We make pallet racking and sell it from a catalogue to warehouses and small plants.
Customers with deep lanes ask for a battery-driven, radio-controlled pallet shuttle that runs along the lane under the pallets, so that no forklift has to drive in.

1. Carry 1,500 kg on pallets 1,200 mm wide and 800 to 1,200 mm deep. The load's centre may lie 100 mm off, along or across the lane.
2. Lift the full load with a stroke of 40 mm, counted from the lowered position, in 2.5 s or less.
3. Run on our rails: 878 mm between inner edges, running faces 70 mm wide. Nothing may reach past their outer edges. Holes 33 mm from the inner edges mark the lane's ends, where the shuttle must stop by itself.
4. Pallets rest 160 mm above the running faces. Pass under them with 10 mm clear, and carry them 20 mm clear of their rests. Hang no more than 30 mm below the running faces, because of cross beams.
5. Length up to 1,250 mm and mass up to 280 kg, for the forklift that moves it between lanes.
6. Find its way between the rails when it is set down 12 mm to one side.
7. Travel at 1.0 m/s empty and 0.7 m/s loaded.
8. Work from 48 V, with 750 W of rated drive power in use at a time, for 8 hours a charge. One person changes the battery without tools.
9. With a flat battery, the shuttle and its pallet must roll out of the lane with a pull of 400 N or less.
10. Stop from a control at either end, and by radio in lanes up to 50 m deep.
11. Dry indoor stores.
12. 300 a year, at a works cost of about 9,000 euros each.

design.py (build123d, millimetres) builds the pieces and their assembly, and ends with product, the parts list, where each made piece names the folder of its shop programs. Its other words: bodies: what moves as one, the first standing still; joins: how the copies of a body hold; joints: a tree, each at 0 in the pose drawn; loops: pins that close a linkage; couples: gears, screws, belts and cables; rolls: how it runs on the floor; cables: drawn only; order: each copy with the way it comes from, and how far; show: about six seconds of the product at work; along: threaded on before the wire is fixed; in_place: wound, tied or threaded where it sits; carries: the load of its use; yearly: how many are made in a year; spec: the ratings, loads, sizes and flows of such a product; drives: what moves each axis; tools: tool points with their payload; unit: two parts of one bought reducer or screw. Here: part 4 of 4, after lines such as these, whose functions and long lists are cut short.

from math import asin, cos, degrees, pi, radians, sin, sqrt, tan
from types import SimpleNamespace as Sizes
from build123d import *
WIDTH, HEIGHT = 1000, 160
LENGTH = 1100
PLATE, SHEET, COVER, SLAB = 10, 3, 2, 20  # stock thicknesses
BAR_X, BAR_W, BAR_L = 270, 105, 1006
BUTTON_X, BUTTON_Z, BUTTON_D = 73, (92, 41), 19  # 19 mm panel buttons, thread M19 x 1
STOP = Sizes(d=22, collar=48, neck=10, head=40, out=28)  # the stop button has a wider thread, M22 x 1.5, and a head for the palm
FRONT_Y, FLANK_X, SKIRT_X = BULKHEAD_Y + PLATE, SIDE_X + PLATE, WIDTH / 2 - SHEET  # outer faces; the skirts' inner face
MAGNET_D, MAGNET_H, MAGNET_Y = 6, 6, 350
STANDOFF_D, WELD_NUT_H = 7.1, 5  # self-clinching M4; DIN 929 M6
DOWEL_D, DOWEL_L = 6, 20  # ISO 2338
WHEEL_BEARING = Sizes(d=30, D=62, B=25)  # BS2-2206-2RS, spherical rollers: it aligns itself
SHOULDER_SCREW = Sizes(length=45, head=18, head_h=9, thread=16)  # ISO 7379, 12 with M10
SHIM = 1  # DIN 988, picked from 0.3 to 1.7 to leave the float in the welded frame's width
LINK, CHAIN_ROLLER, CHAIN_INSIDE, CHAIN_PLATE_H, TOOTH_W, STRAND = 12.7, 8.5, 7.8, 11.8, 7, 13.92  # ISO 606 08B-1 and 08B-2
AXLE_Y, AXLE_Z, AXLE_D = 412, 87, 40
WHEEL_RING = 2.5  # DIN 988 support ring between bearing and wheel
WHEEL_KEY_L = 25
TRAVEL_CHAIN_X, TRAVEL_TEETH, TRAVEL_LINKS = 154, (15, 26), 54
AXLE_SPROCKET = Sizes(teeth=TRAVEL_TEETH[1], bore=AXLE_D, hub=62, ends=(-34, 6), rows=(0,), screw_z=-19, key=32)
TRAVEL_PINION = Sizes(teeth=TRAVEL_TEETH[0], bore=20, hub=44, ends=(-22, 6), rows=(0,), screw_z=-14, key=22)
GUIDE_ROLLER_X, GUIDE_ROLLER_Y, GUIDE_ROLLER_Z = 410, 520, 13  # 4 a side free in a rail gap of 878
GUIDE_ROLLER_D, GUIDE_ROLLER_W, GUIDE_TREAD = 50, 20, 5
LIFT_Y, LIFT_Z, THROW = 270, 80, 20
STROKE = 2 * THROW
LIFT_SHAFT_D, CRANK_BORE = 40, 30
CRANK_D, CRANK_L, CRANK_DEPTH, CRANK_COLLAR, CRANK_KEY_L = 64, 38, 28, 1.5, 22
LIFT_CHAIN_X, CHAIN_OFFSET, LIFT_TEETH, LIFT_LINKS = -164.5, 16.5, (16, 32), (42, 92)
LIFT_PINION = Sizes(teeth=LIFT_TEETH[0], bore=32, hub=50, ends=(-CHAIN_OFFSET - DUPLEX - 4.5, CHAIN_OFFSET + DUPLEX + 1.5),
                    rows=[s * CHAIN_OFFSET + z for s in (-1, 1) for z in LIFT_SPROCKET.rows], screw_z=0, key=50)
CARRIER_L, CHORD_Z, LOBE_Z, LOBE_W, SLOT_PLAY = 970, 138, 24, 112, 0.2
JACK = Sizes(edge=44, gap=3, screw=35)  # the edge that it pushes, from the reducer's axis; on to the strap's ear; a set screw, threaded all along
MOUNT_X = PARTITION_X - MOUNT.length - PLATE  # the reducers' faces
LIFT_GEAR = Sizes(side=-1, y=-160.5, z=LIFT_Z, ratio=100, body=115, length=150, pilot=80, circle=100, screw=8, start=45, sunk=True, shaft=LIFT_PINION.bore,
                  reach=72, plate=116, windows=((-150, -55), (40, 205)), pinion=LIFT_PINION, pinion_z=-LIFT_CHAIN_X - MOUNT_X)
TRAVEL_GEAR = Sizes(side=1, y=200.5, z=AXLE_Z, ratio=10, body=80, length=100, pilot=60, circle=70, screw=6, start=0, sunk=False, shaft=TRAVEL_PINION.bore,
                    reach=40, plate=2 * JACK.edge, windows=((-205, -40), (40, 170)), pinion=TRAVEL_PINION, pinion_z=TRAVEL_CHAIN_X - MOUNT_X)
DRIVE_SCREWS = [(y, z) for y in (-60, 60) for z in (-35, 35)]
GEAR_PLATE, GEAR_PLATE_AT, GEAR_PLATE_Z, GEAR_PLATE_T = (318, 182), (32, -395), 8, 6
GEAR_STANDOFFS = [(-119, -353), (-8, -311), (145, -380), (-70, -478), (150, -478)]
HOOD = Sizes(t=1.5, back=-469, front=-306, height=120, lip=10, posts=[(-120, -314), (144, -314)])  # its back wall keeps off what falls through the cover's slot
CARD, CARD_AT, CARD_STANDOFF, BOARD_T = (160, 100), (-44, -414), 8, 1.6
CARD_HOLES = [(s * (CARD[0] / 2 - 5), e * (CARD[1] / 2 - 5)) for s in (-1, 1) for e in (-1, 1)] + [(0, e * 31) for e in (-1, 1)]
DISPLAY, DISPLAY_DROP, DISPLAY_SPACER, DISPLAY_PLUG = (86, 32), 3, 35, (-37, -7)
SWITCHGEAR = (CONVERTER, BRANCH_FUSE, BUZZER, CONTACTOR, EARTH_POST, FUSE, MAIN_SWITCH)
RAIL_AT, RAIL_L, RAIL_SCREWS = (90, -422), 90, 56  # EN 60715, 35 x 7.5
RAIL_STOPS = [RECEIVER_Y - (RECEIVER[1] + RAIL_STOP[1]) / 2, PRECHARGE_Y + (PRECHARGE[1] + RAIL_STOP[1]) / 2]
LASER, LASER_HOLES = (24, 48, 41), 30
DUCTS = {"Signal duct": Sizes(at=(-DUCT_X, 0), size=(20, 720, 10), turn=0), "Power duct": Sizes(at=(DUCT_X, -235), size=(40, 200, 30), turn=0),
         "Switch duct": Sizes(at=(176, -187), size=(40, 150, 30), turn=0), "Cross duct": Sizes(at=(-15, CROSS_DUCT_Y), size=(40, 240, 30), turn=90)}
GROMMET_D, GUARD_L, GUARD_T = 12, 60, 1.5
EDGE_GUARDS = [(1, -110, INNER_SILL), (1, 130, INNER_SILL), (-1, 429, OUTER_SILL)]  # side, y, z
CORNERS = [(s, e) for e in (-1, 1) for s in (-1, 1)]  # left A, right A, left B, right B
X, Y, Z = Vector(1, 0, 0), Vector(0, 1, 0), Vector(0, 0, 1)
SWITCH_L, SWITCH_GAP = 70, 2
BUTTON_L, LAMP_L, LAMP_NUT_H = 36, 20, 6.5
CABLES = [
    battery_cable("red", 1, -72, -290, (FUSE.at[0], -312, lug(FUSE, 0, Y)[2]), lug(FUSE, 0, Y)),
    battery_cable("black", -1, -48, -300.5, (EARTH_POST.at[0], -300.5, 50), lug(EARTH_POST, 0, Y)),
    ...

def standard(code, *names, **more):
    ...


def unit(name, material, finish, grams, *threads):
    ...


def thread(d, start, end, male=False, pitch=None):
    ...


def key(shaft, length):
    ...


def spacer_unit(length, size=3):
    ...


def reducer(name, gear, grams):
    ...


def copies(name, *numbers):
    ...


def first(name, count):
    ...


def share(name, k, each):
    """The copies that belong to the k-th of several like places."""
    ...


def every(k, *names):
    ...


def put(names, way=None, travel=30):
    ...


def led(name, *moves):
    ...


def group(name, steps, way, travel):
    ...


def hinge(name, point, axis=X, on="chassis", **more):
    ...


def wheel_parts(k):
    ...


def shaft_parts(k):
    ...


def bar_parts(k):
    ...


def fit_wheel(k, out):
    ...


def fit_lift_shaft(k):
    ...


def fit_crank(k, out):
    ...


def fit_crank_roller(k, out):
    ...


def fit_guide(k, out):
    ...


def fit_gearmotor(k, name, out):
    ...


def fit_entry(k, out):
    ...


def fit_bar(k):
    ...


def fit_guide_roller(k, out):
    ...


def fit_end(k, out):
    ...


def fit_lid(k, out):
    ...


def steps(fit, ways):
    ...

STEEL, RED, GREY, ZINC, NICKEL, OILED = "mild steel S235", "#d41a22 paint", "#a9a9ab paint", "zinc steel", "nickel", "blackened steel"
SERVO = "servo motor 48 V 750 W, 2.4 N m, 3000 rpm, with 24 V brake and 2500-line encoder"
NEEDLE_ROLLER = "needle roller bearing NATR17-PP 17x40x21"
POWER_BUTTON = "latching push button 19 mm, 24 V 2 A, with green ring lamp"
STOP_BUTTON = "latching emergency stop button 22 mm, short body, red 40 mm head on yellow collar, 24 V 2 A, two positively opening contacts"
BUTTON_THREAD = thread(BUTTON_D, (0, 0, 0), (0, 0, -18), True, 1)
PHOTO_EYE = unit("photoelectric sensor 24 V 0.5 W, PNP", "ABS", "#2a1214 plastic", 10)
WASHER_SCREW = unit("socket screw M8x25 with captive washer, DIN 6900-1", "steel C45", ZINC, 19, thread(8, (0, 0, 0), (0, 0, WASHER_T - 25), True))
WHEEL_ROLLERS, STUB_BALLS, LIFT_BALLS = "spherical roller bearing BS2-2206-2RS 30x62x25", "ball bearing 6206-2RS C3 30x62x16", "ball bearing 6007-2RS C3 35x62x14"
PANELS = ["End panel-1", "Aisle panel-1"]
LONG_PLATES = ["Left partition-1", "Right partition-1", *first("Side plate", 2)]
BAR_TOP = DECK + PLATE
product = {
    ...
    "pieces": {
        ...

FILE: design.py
        **standard(f"ISO4026 M6x{JACK.screw}", "Jack screw"),
        **standard("ISO4762 M8x20", "Wheel housing screw", "Lift housing screw"),
        **standard("ISO4762 M8x25", "Guide block screw", "Pinch screw"),
        **standard("ISO4762 M8x100", "Strap screw"),
        **standard("ISO10642 M4x12", "Skirt screw"),
        **standard("ISO10642 M6x16", "Roller screw"),
        **standard("ISO10642 M8x20", "Foot screw"),
        **standard("ISO10642 M8x25", "Crank screw", "Lift reducer screw"),
        **standard("ISO10642 M10x25", "Wheel screw"),
        **standard("ISO7380 M4x8", "Cover stop"),
        **standard("ISO7380 M5x12", "Cover screw", finish=ZINC),
        **standard("ISO4026 M6x6", "Set screw"),
        **standard(f"ISO2338 {DOWEL_D}x{DOWEL_L}", "Guide dowel"),
        **standard("ISO4032 M6", "Jack nut"),
        **standard("ISO7040 M10", "Guide nut"),
        **standard("ISO4035 M12x1", "Switch nut"),
        **standard(f"STANDOFF M4x{GEAR_PLATE_Z}", "Plate standoff"),
        **standard(f"MAGNET {MAGNET_D}x{MAGNET_H}", "Magnet"),
        **standard("BEARING 6001", "Guide bearing inner", "Guide bearing outer"),
        **dict.fromkeys(("Roller block screw", "Mount screw", "Tensioner screw"), WASHER_SCREW),
        "Bar screw": unit("low-head socket screw DIN 7984 M12x40", "steel C45", OILED, 43, thread(12, (0, 0, 0), (0, 0, -40), True)),
        "Guide pin": unit("socket shoulder screw ISO 7379 12x45, M10", "alloy steel 42CrMo4", OILED, 64,
                          thread(10, (0, 0, SHOULDER_SCREW.length), (0, 0, SHOULDER_SCREW.length + SHOULDER_SCREW.thread), True)),
        "Diamond pin": unit(f"shouldered diamond locating pin {DOWEL_D}x{DOWEL_L}, hardened and ground, with press-in shank p6", "bearing steel 100Cr6", "steel", 3.9),
        "Battery screw": unit("captive knurled thumb screw M6x12, high head", "stainless steel 304", "stainless steel", 75, thread(6, (0, 0, 0), (0, 0, -12), True)),
        "Tray nut": unit("hexagon weld nut DIN 929 M6", STEEL, "dark grey paint", 3, thread(6, (0, 0, 0), (0, 0, WELD_NUT_H))),
        "Display spacer": spacer_unit(DISPLAY_SPACER),
        "Card standoff": spacer_unit(CARD_STANDOFF),
        "Hood post": spacer_unit(HOOD.height, 4),
        "Guide bush": unit("flanged plain bush ISO 3547 25x28x16.5, steel lined with PTFE, runs dry", "steel DC01", "steel", 20),
        "Sprocket lock": unit("self-centring locking assembly 40x65, a shaft clamp for 800 N m", "steel C45", "steel", 590),
        "Axle shim": unit(f"shim ring DIN 988 30x42x{SHIM}", "steel DC01", "steel", 5),
        "Wheel ring": unit(f"support ring DIN 988 S 30x42x{WHEEL_RING}", "steel C45", "steel", 13),
        "Lift shim": unit(f"shim ring DIN 988 35x45x{SHIM}", "steel DC01", "steel", 5),
        "Wheel key": key(WHEEL_BEARING.d, WHEEL_KEY_L),
        "Axle key": key(AXLE_D, AXLE_SPROCKET.key),
        "Crank key": key(CRANK_BORE, CRANK_KEY_L),
        "Lift pinion key": key(LIFT_PINION.bore, LIFT_PINION.key),
        "Travel pinion key": key(TRAVEL_PINION.bore, TRAVEL_PINION.key),
        "Wheel bearing inner": unit(WHEEL_ROLLERS, "bearing steel 100Cr6", "steel", 105),
        "Wheel bearing outer": unit(WHEEL_ROLLERS, "bearing steel 100Cr6", "steel", 235),
        "Stub bearing inner": unit(STUB_BALLS, "bearing steel 100Cr6", "steel", 60),
        "Stub bearing outer": unit(STUB_BALLS, "bearing steel 100Cr6", "steel", 140),
        "Lift bearing inner": unit(LIFT_BALLS, "bearing steel 100Cr6", "steel", 50),
        "Lift bearing outer": unit(LIFT_BALLS, "bearing steel 100Cr6", "steel", 105),
        "Crank roller core": unit(NEEDLE_ROLLER, "bearing steel 100Cr6", "steel", 40),
        "Crank roller": unit(NEEDLE_ROLLER, "bearing steel 100Cr6", "steel", 105),
        **{name: unit(f"roller chain ISO 606 08B-{strands}, {links} links", "steel C45", OILED, round(links * LINK * 0.68 * strands))
           for name, links, strands in (("Short lift chain", LIFT_LINKS[0], 2), ("Long lift chain", LIFT_LINKS[1], 2), ("Travel chain", TRAVEL_LINKS, 1))},
        "Servo motor": unit(SERVO, "aluminium 6061-T6", "black paint", 2700),
        "Servo rotor": unit(SERVO, "steel C45", "steel", 750),
        **reducer("Lift reducer", LIFT_GEAR, (7600, 450, 750, 260)),
        **reducer("Travel reducer", TRAVEL_GEAR, (1900, 300, 350, 45)),
        "Battery": unit("lithium iron phosphate battery 48 V 30 Ah in a steel case, with 80 A fuse, protection board, thermistors and charge gauge on RS-485", STEEL, "#2c4f8f paint", 15000),
        "Battery plug": unit("battery connector SBS75X, two poles 75 A and four signal pins, with pull fin", "PC", "grey plastic", 75),
        "Servo drive": unit("servo drive 48 V 20 A, 60 A peak, RS-485, with safe torque off, quick-stop and limit inputs and 24 V brake output", "aluminium 6061-T6", "dark grey paint", 750,
                            *[thread(4, (x, y, 0), (x, y, 9)) for x, y in DRIVE_SCREWS]),
        "Brake relay": unit("relay module, two double-pole changeover relays 6 A, coils 24 V 0.5 W", "PA6", "light grey plastic", 80),
        "Converter": unit("DC-DC converter 48 V to 24 V, 5 A, fused, with remote on", "aluminium 6061-T6", "aluminium", 320),
        "Buzzer": unit("buzzer 24 V 0.5 W", "ABS", "black plastic", 20),
        "Contactor": unit("DC contactor 48 V 100 A, coil 24 V 6 W, with mirror contact", "PA6-GF30", "black plastic", 300),
        "Minus post": unit("insulated terminal post M8, 48 V 150 A", "PA6-GF30", "black plastic", 45),
        "Fuse": unit("bolt-down fuse 58 V 63 A in its holder", "PA6-GF30", "black plastic", 60),
        "Branch fuse": unit("blade fuse 58 V 10 A in its holder", "PA6-GF30", "black plastic", 25),
        "Precharge unit": unit("precharge relay 48 V with 22 ohm 25 W resistor, control 24 V 1 W", "PA6", "light grey plastic", 100),
        "Main switch": unit("battery isolator switch 48 V 100 A, with long shaft", "PA6-GF30", "red plastic", 200),
        "Equipment rail": unit(f"top-hat rail EN 60715 35x7.5, {RAIL_L} long", "galvanised steel DX51D", ZINC, 31),
        "Safety relay": unit("safety relay 24 V 2 W, two channels, monitored reset, instant and delayed contacts 6 A", "PA6", "yellow plastic", 190),
        "Receiver": unit("safety radio receiver 2.4 GHz, two antennas, 100 m, 24 V 1 W, with two stop contacts and a start contact", "ABS", "light grey plastic", 130),
        "Antenna": unit("flat antenna 2.4 GHz for mounting on metal", "ABS", "black plastic", 28),
        **{name: unit(f"slotted cable duct {duct.size[0]}x{duct.size[2]}, self-adhesive, {duct.size[1]} long", "PVC", "grey plastic", round(0.0018 * (duct.size[0] + 2 * duct.size[2]) * duct.size[1]))
           for name, duct in DUCTS.items()},
        **dict.fromkeys(("Bar clip", "Frame clip"), unit("self-adhesive cable clip for 4 mm", "PA6", "black plastic", 0.8)),
        "Lead clamp": unit("twin cable clamp for two leads of 7 mm", "PA6", "black plastic", 5.5),
        "Left cable entry": unit("split cable entry frame with strain-relief grommets, 3 leads", "PA6", "black plastic", 110),
        "Right cable entry": unit("split cable entry frame with strain-relief grommets, 8 leads", "PA6", "black plastic", 110),
        "Grommet": unit(f"split rubber grommet, hole {GROMMET_D}, cable 4", "rubber", "black rubber", 1.6),
        "Edge guard": unit(f"self-adhesive edge trim for 10 mm plate, {GUARD_L} long", "PVC", "black plastic", 3.5),
        "Rail stop": unit("snap-on end stop for top-hat rail, 6 wide", "PA6", "grey plastic", 6),
        "Junction box": unit("sensor junction box 24 V, 8 ports and a rescue socket", "PA6-GF30", "dark grey plastic", 180),
        "Panel box": unit("self-adhesive terminal box 24 V, 7 leads", "ABS", "dark grey plastic", 35),
        "Pallet sensor": PHOTO_EYE,
        "Position sensor": PHOTO_EYE,
        "Limit sensor": PHOTO_EYE,
        "Gap sensor": unit("laser time-of-flight sensor 24 V 1 W, to 3 m", "ABS", "#2a1214 plastic", 12),
        "Cover switch": unit("inductive safety switch 24 V 0.5 W, two channels, flat case, 3 mm", "PBT-GF30", "yellow plastic", 12),
        "Load sensor": unit("photoelectric sensor with background suppression, 2 to 200 mm, 24 V 0.4 W, PNP", "PBT-GF30", "#2a1c1e plastic", 45),
        "Distance laser": unit("laser distance sensor 24 V 1.5 W, 0.1 to 5 m", "ABS", "black plastic", 70, *[thread(4, (0, e * LASER_HOLES / 2, 0), (0, e * LASER_HOLES / 2, 9)) for e in (-1, 1)]),
        "Lift switch": unit("inductive sensor M12x1, 4 mm, 24 V 0.3 W", "brass C360", NICKEL, 35, thread(12, (0, 0, 0), (0, 0, 6 - SWITCH_L), True, 1)),
        "Power button": unit(POWER_BUTTON, "stainless steel 304", "stainless steel", 25, BUTTON_THREAD),
        "Power button ring": unit(POWER_BUTTON, "PC", "#35f5a0 plastic", 0.25),
        "Stop button": unit(STOP_BUTTON, "PA6-GF30", "yellow plastic", 25, thread(STOP.d, (0, 0, 0), (0, 0, -18), True, 1.5)),
        "Stop button head": unit(STOP_BUTTON, "PA6-GF30", "red plastic", 18),
        "Stop nut": unit("panel nut M22x1.5", "brass C360", NICKEL, 6, thread(STOP.d, (0, 0, 0), (0, 0, 3.5), pitch=1.5)),
        "Push button": unit("push button 19 mm, 24 V 2 A", "stainless steel 304", "stainless steel", 25, BUTTON_THREAD),
        "Button nut": unit("panel nut M19x1", "brass C360", NICKEL, 4, thread(BUTTON_D, (0, 0, 0), (0, 0, 3.5), pitch=1)),
        "Lamp nut": unit("panel nut M8x0.75", "brass C360", NICKEL, 2, thread(8, (0, 0, 0), (0, 0, LAMP_NUT_H), pitch=0.75)),
        "Corner lamp": unit("LED signal lamp M8x0.75, 24 V 0.3 W, white", "PC", "white plastic", 2, thread(8, (0, 0, 0), (0, 0, -12), True, 0.75)),
    },
    "bodies": {
        "chassis": ["Floor pan-1"],
        "travel": ["Drive axle-1", "Axle sprocket-1", "Axle key-1", "Set screw-3", *first("Axle spacer", 2), *first("Axle shim", 2), *wheel_parts(3), *wheel_parts(4)],
        "travel pinion": ["Travel reducer output-1", "Travel pinion-1", "Travel pinion key-1", "Set screw-2"],
        "travel rotor": ["Servo rotor-2", "Travel reducer input-1"],
        "left wheel": [*every(1, "Stub axle", "Stub bearing inner", "Bearing sleeve"), *wheel_parts(1)],
        "right wheel": [*every(2, "Stub axle", "Stub bearing inner", "Bearing sleeve"), *wheel_parts(2)],
        "lift": shaft_parts(1),
        "second lift shaft": shaft_parts(2),
        "lift pinion": ["Lift reducer output-1", "Lift pinion-1", "Lift pinion key-1", "Set screw-1"],
        "lift rotor": ["Servo rotor-1", "Lift reducer input-1"],
        "left bar": bar_parts(1),
        "right bar": bar_parts(2),
        **{f"crank roller {k}": [f"Crank roller-{k}"] for k in range(1, 5)},
        **{f"guide roller {k}": [f"Guide hub-{k}", f"Guide tyre-{k}", *share("Guide bearing outer", k, 2)] for k in range(1, 5)},
    },
    "joins": [
        # MAG fillet welds, stitched on the floor pan and under the bars, clear of the forks; TIG round the panel posts.
        # The frame is welded in a jig, on mandrels through the housings' seats.
        # Every screw in a turning part or a slot also has medium threadlocker, which is not listed as a join
        *[["Floor pan-1", plate, "weld"] for plate in (*LONG_PLATES, *first("Bulkhead", 2), "Battery tray-1")],
        *[[bulkhead, plate, "weld"] for bulkhead in first("Bulkhead", 2) for plate in LONG_PLATES],
        *[[f"Rib-{k}", f"Side plate-{2 - k % 2}", "weld"] for k in range(1, 5)],
        *[[piece, f"Lifting bar-{k}", "weld"] for k in (1, 2) for piece in (f"Bar carrier-{k}", *share("Bar apron", k, 2))],
        *[[nut, "Battery tray-1", "weld"] for nut in first("Tray nut", 2)],
        *[[post, panel, "weld"] for k, panel in enumerate(PANELS, 1) for post in share("Panel post", k, 4)],
        *[[*every(k, "Towing eye", "Bulkhead"), "weld"] for k in (1, 2)],
        *[[f"Wheel bearing inner-{k}", f"Stub axle-{k}" if k <= 2 else "Drive axle-1", "press"] for k in range(1, 5)],
        *[[*every(k, "Stub bearing inner", "Stub axle"), "press"] for k in (1, 2)],
        *[[bearing, f"Guide hub-{k}", "press"] for k in range(1, 5) for bearing in share("Guide bearing outer", k, 2)],
        *[[f"{piece}-{k}", f"Lift shaft-{(k + 1) // 2}", how] for k in range(1, 5) for piece, how in (("Lift bearing inner", "press"), ("Crank", "clamp"))],
        *[[*every(k, "Sprocket lock", piece), "clamp"] for k in (1, 2) for piece in ("Lift shaft", "Lift sprocket")],
        *[[piece, f"Guide block-{k}", "press"] for k in range(1, 5) for piece in share("Guide bush", k, 2) + every(k, "Guide dowel", "Diamond pin")],
        ["Tensioner sleeve-1", "Tensioner-1", "press"],
        *[[*every(k, *pair), "overmould"] for k in range(1, 5) for pair in (("Tyre", "Wheel hub"), ("Guide tyre", "Guide hub"))],
        *[[standoff, "Floor pan-1", "press"] for standoff in first("Plate standoff", len(GEAR_STANDOFFS))],
        ["Battery plug-1", "Battery-1", "press"],  # its contact springs latch it
        *[[f"Magnet-{k}", LONG_PLATES[(k + 1) % 2], "glue"] for k in range(1, 5)],
        *[["Centre cover-1", magnet, "magnet"] for magnet in first("Magnet", 4)],
        *[[*every(k, glass, "Control plate"), "glue"] for k in (1, 2) for glass in ("Laser pane", "Display pane")],

        *[[f"Panel box-{k}", panel, "glue"] for k, panel in enumerate(PANELS, 1)],
        *[[duct, "Floor pan-1", "glue"] for duct in every(1, *DUCTS)],
        *[[f"Edge guard-{k}", LONG_PLATES[s > 0], "glue"] for k, (s, _, _) in enumerate(EDGE_GUARDS, 1)],
        *[[*every(k, "Frame clip", "Side plate"), "glue"] for k in (1, 2)],
        ["Bar clip-1", "Bar apron-2", "glue"], ["Bar clip-2", "Bar apron-3", "glue"],
        *[[*every(k, "Grommet", "Bulkhead"), "press"] for k in (1, 2)],
        *[[module, "Equipment rail-1", "snap"] for module in ("Safety relay-1", "Receiver-1", "Precharge unit-1", *first("Rail stop", len(RAIL_STOPS)))],
    ],
    "joints": [
        hinge("travel", (0, AXLE_Y, AXLE_Z), -X),
        hinge("travel pinion", (TRAVEL_CHAIN_X, TRAVEL_GEAR.y, TRAVEL_GEAR.z), -X),
        hinge("travel rotor", (MOUNT_X - TRAVEL_GEAR.length, TRAVEL_GEAR.y, TRAVEL_GEAR.z), -X),
        *[hinge(name, (s * FLANK_X, -AXLE_Y, AXLE_Z), -X) for s, name in ((-1, "left wheel"), (1, "right wheel"))],
        hinge("lift", (0, -LIFT_Y, LIFT_Z), range=[0, 180]),
        hinge("second lift shaft", (0, LIFT_Y, LIFT_Z)),
        hinge("lift pinion", (LIFT_CHAIN_X, LIFT_GEAR.y, LIFT_GEAR.z)),
        hinge("lift rotor", (LIFT_GEAR.length - MOUNT_X, LIFT_GEAR.y, LIFT_GEAR.z)),
        *[{"name": name, "type": "slide", "on": "chassis", "moves": name, "at": [s * BAR_X, 0, CHORD_Z], "axis": [0, 0, 1], "range": [0, STROKE]}
          for s, name in ((-1, "left bar"), (1, "right bar"))],
        *[hinge(f"crank roller {k}", (s * BAR_X, e * LIFT_Y, LIFT_Z - THROW), on="lift" if e < 0 else "second lift shaft") for k, (s, e) in enumerate(CORNERS, 1)],
        *[hinge(f"guide roller {k}", (s * GUIDE_ROLLER_X, e * GUIDE_ROLLER_Y, GUIDE_ROLLER_Z + GUIDE_ROLLER_W / 2), Z) for k, (s, e) in enumerate(CORNERS, 1)],
    ],
    # Rollers 3 and 4 carry the bars in the same way; the chains keep them in step, and they are not listed as loops
    "loops": [{"between": [name, f"crank roller {k}"], "type": "slot", "at": [s * BAR_X, -LIFT_Y, LIFT_Z - THROW], "axis": [1, 0, 0], "along": [0, 1, 0]}
              for k, s, name in ((1, -1, "left bar"), (2, 1, "right bar"))],
    "couples": [
        {"follows": "travel pinion", "drive": "travel", "ratio": TRAVEL_TEETH[1] / TRAVEL_TEETH[0], "between": ["Travel pinion-1", "Axle sprocket-1"], "belt": "Travel chain-1"},
        {"follows": "travel rotor", "drive": "travel pinion", "ratio": TRAVEL_GEAR.ratio, "between": ["Travel reducer input-1", "Travel reducer output-1"], "unit": True},
        {"follows": "lift pinion", "drive": "lift", "ratio": LIFT_TEETH[1] / LIFT_TEETH[0], "between": ["Lift pinion-1", "Lift sprocket-1"], "belt": "Short lift chain-1"},
        {"follows": "second lift shaft", "drive": "lift pinion", "ratio": LIFT_TEETH[0] / LIFT_TEETH[1], "between": ["Lift sprocket-2", "Lift pinion-1"], "belt": "Long lift chain-1"},
        {"follows": "lift rotor", "drive": "lift pinion", "ratio": LIFT_GEAR.ratio, "between": ["Lift reducer input-1", "Lift reducer output-1"], "unit": True},
    ],
    # With the load 100 off centre the outer wheel bearings carry up to 7.4 kN of their 64, and the stub axles' inner ones 2.2 of 19.5: 60000 h at full speed.
    # Lift: 2.4 N m x 200 x 0.8, against 302 at mid-stroke, or 350 with the pallet on the bars' edges; the drive limits the peak to the reducer's 260 N m x 2; a stroke takes 2 s.
    "drives": [
        {"joint": "travel", "by": ["Servo motor-2", "Servo rotor-2"], "rated": 38, "peak": 114, "speed": 1038, "brake": True},
        {"joint": "lift", "by": ["Servo motor-1", "Servo rotor-1"], "rated": 380, "peak": 500, "speed": 90, "brake": True},
    ],
    "tools": [{"on": f"Lifting bar-{k}", "at": [s * BAR_X, 0, BAR_TOP], "payload_kg": 750} for k, s in ((1, -1), (2, 1))],
    "carries": [{"on": first("Lifting bar", 2), "newtons": 14700}],
    "rolls": {"along": [0, 1, 0], "wheels": [["travel", "Tyre-3"], ["left wheel", "Tyre-1"], ["right wheel", "Tyre-2"]], "driven_by": "travel"},
    # Rails and what they feed:
    #   48 V, battery (1.44 kWh, for a shift at 130 W; its own 80 A fuse guards the leads to the next), 75 A plug, 63 A fuse and main switch, 10 mm2:
    #     through the contactor to both servo drives (18 A rated, 54 A peak; one moves at a time), and to the branch fuse.
    #   48 V, branch fuse, 10 A, 1.5 mm2: converter; precharge unit, which fills the drives through 22 ohm (2.4 A) and only then feeds the contactor's coil.
    #   24 V, converter, 5 A, switched on by either power button: control card, and through it sensors, lamps, receiver, buzzer, safety relay and the drives' logic.
    #   24 V safe, safety relay, 6 A: precharge unit and contactor coil (0.3 A), the drives' safe torque off and, through their brake outputs, both brakes (0.5 A each).
    #   5 V, the card's regulator, 0.5 A: processor, RS-485 line and the two display boards.
    # Each motor has an orange power cable and a green encoder cable to its drive, and a black brake cable by way of the brake relay.
    # Each drive has a violet cable to the card, and so has the battery's gauge.
    # At each end, two pallet sensors, the position, limit and gap sensors, laser, display and the panel's box (four buttons, two lamps) plug into the junction box, whose trunk goes to the card.
    # Load sensors and lift switches have their own leads to the card's inputs; each antenna has a lead to the receiver. Grey, yellow and violet leads are multi-core, with their return.
    # The stop loop has two channels. Each runs through both stop buttons, the cover switch, the receiver (remote stop, or link lost) and the card's watchdog relay.
    # When it opens, the drives ramp down at once, into the battery; 1.5 s later the relay takes their torque off and drops contactor and brakes. The card stays live.
    # Only a reset button or the radio's start key arms it again, through the contactor's mirror contact; the processor cannot.
    # The limit sensors also go straight to the travel drive, and each drive stops when the bus falls silent.
    # Each rescue socket has a pin for each brake. 24 V on it pulls in that brake's relay, which changes both brake wires over from the drive to the socket.
    "cables": CABLES,
    # The treads are cast onto their hubs ("poured"); each chain is laid on open and closed by its connecting link ("wound")
    "order": [
        put("Floor pan-1"), *group("tray", [put("Battery tray-1"), put(first("Tray nut", 2), -Z, 100)], Z, 100), put(LONG_PLATES[:2], Z, 170),
        put("Side plate-1", -X), put("Side plate-2", X),
        put(copies("Rib", 1, 3), -X), put(copies("Rib", 2, 4), X), put("Bulkhead-1", -Y, 60), put("Bulkhead-2", Y, 60), put(first("Towing eye", 2), -Z),
        put(first("Plate standoff", len(GEAR_STANDOFFS)), -Z, 20), put(first("Magnet", 4), Z),
        put(copies("Cover stop", 1, 3), -X), put(copies("Cover stop", 2, 4), X),
        *[led(f"Edge guard-{k}", Z * 10, X * 30 * s, Z * 150) for k, (s, _, _) in enumerate(EDGE_GUARDS, 1)],
        *steps(fit_entry, [-X, X]), put(first("Lead clamp", 2), -X, 10), put(first("Lead clamp screw", 2), -X), put(["Switch duct-1", "Cross duct-1"], Z, 170),
        *fit_lift_shaft(1), *fit_lift_shaft(2),
        *steps(fit_crank, [X * s for s, _ in CORNERS]), *steps(fit_guide, [X * s for s, _ in CORNERS]),
        put("Axle sprocket-1", Z, 150), *group("drive axle", [put("Drive axle-1"), put("Axle key-1", Z)], X, 1000), put("Set screw-3", Z),
        put("Axle spacer-1", -X, 80), put("Axle spacer-2", X, 80), put("Axle shim-1", -X, 80), put("Axle shim-2", X, 80),
        *steps(fit_wheel, [X * s for s, _ in CORNERS]),
        *fit_gearmotor(1, "Lift", -X), *fit_gearmotor(2, "Travel", X),
        {"group": "tensioner", "steps": [put("Tensioner sleeve-1"), put("Tensioner-1", X, 40)]}, led("@tensioner", X * 8, Z * 160), put("Tensioner screw-1", -X),
        *[{"put": [chain], "in_place": "wound"} for chain in ("Short lift chain-1", "Long lift chain-1", "Travel chain-1")],
        put(first("Lift switch", 2), X, 80), put(share("Switch nut", 1, 2), X, 55), put(share("Switch nut", 2, 2), -X, 14),
        led("Brake relay-1", X * 55, Z * 160), put(first("Relay screw", 2), X, 50),
        put(["Signal duct-1", "Power duct-1", *first("Frame clip", 2)], Z, 170), *fit_bar(1), *fit_bar(2), *steps(fit_crank_roller, [X * s for s, _ in CORNERS]),
        *steps(fit_guide_roller, [Y * e for _, e in CORNERS]),
        put(first("Servo drive", 2), Z, 130), put(first("Drive screw", 8), X),
        {"group": "electrics", "steps": [
            put("Electrical plate-1"), put(first("Card standoff", len(CARD_HOLES)), Z), put("Control card-1", Z), put(first("Card screw", len(CARD_HOLES)), Z),
            put(every(1, "Converter", "Branch fuse", "Buzzer", "Contactor", "Minus post", "Fuse", "Main switch", "Equipment rail"), Z),
            put(first("Switchgear screw", 2 * len(SWITCHGEAR)) + first("Rail screw", 2), Z), put(["Receiver-1", "Precharge unit-1"], Z), put("Safety relay-1", Z, 70),
            put(first("Rail stop", len(RAIL_STOPS)), Z, 70), put(first("Hood post", len(HOOD.posts)), Z)]},
        put("@electrics", Z, 160), put(first("Plate screw", len(GEAR_STANDOFFS)), Z),
        put("Cover switch-1", -X), put(share("Sensor screw", 11, 2), -X), *steps(fit_end, [-Y, Y]),
        put("Electrics hood-1", Z, 150), put(first("Hood screw", len(HOOD.posts)), Z),
        put("Battery-1", Z, 170), put(first("Battery screw", 2), Z), put("Battery plug-1", -Y, 20),
        *steps(fit_lid, [X * s for s, _ in CORNERS]),
        put("Skirt-1", -X), put("Skirt-2", X), put(share("Skirt screw", 1, 8), -X), put(share("Skirt screw", 2, 8), X),
        put(first("Side cover", 2), Z), put(first("Cover screw", 8), Z), put("Centre cover-1", Z),
    ],
    "show": [{"move": {"travel": 720}, "seconds": 1.2}, {"move": {"lift": 180}, "seconds": 2}, {"move": {"travel": 0}, "seconds": 1.4}, {"move": {"lift": 0}, "seconds": 2}],
    "spec": {"size": [WIDTH, LENGTH + 2 * (COVER + STOP.out), BAR_TOP], "grams": 230000, "volts": 48, "watts": 750, "run_hours": 8,
             "work": [{"drive": "lift", "by": "motor", "out": "left bar", "travel": STROKE, "newtons": 14700, "rated": 380000}]},
}
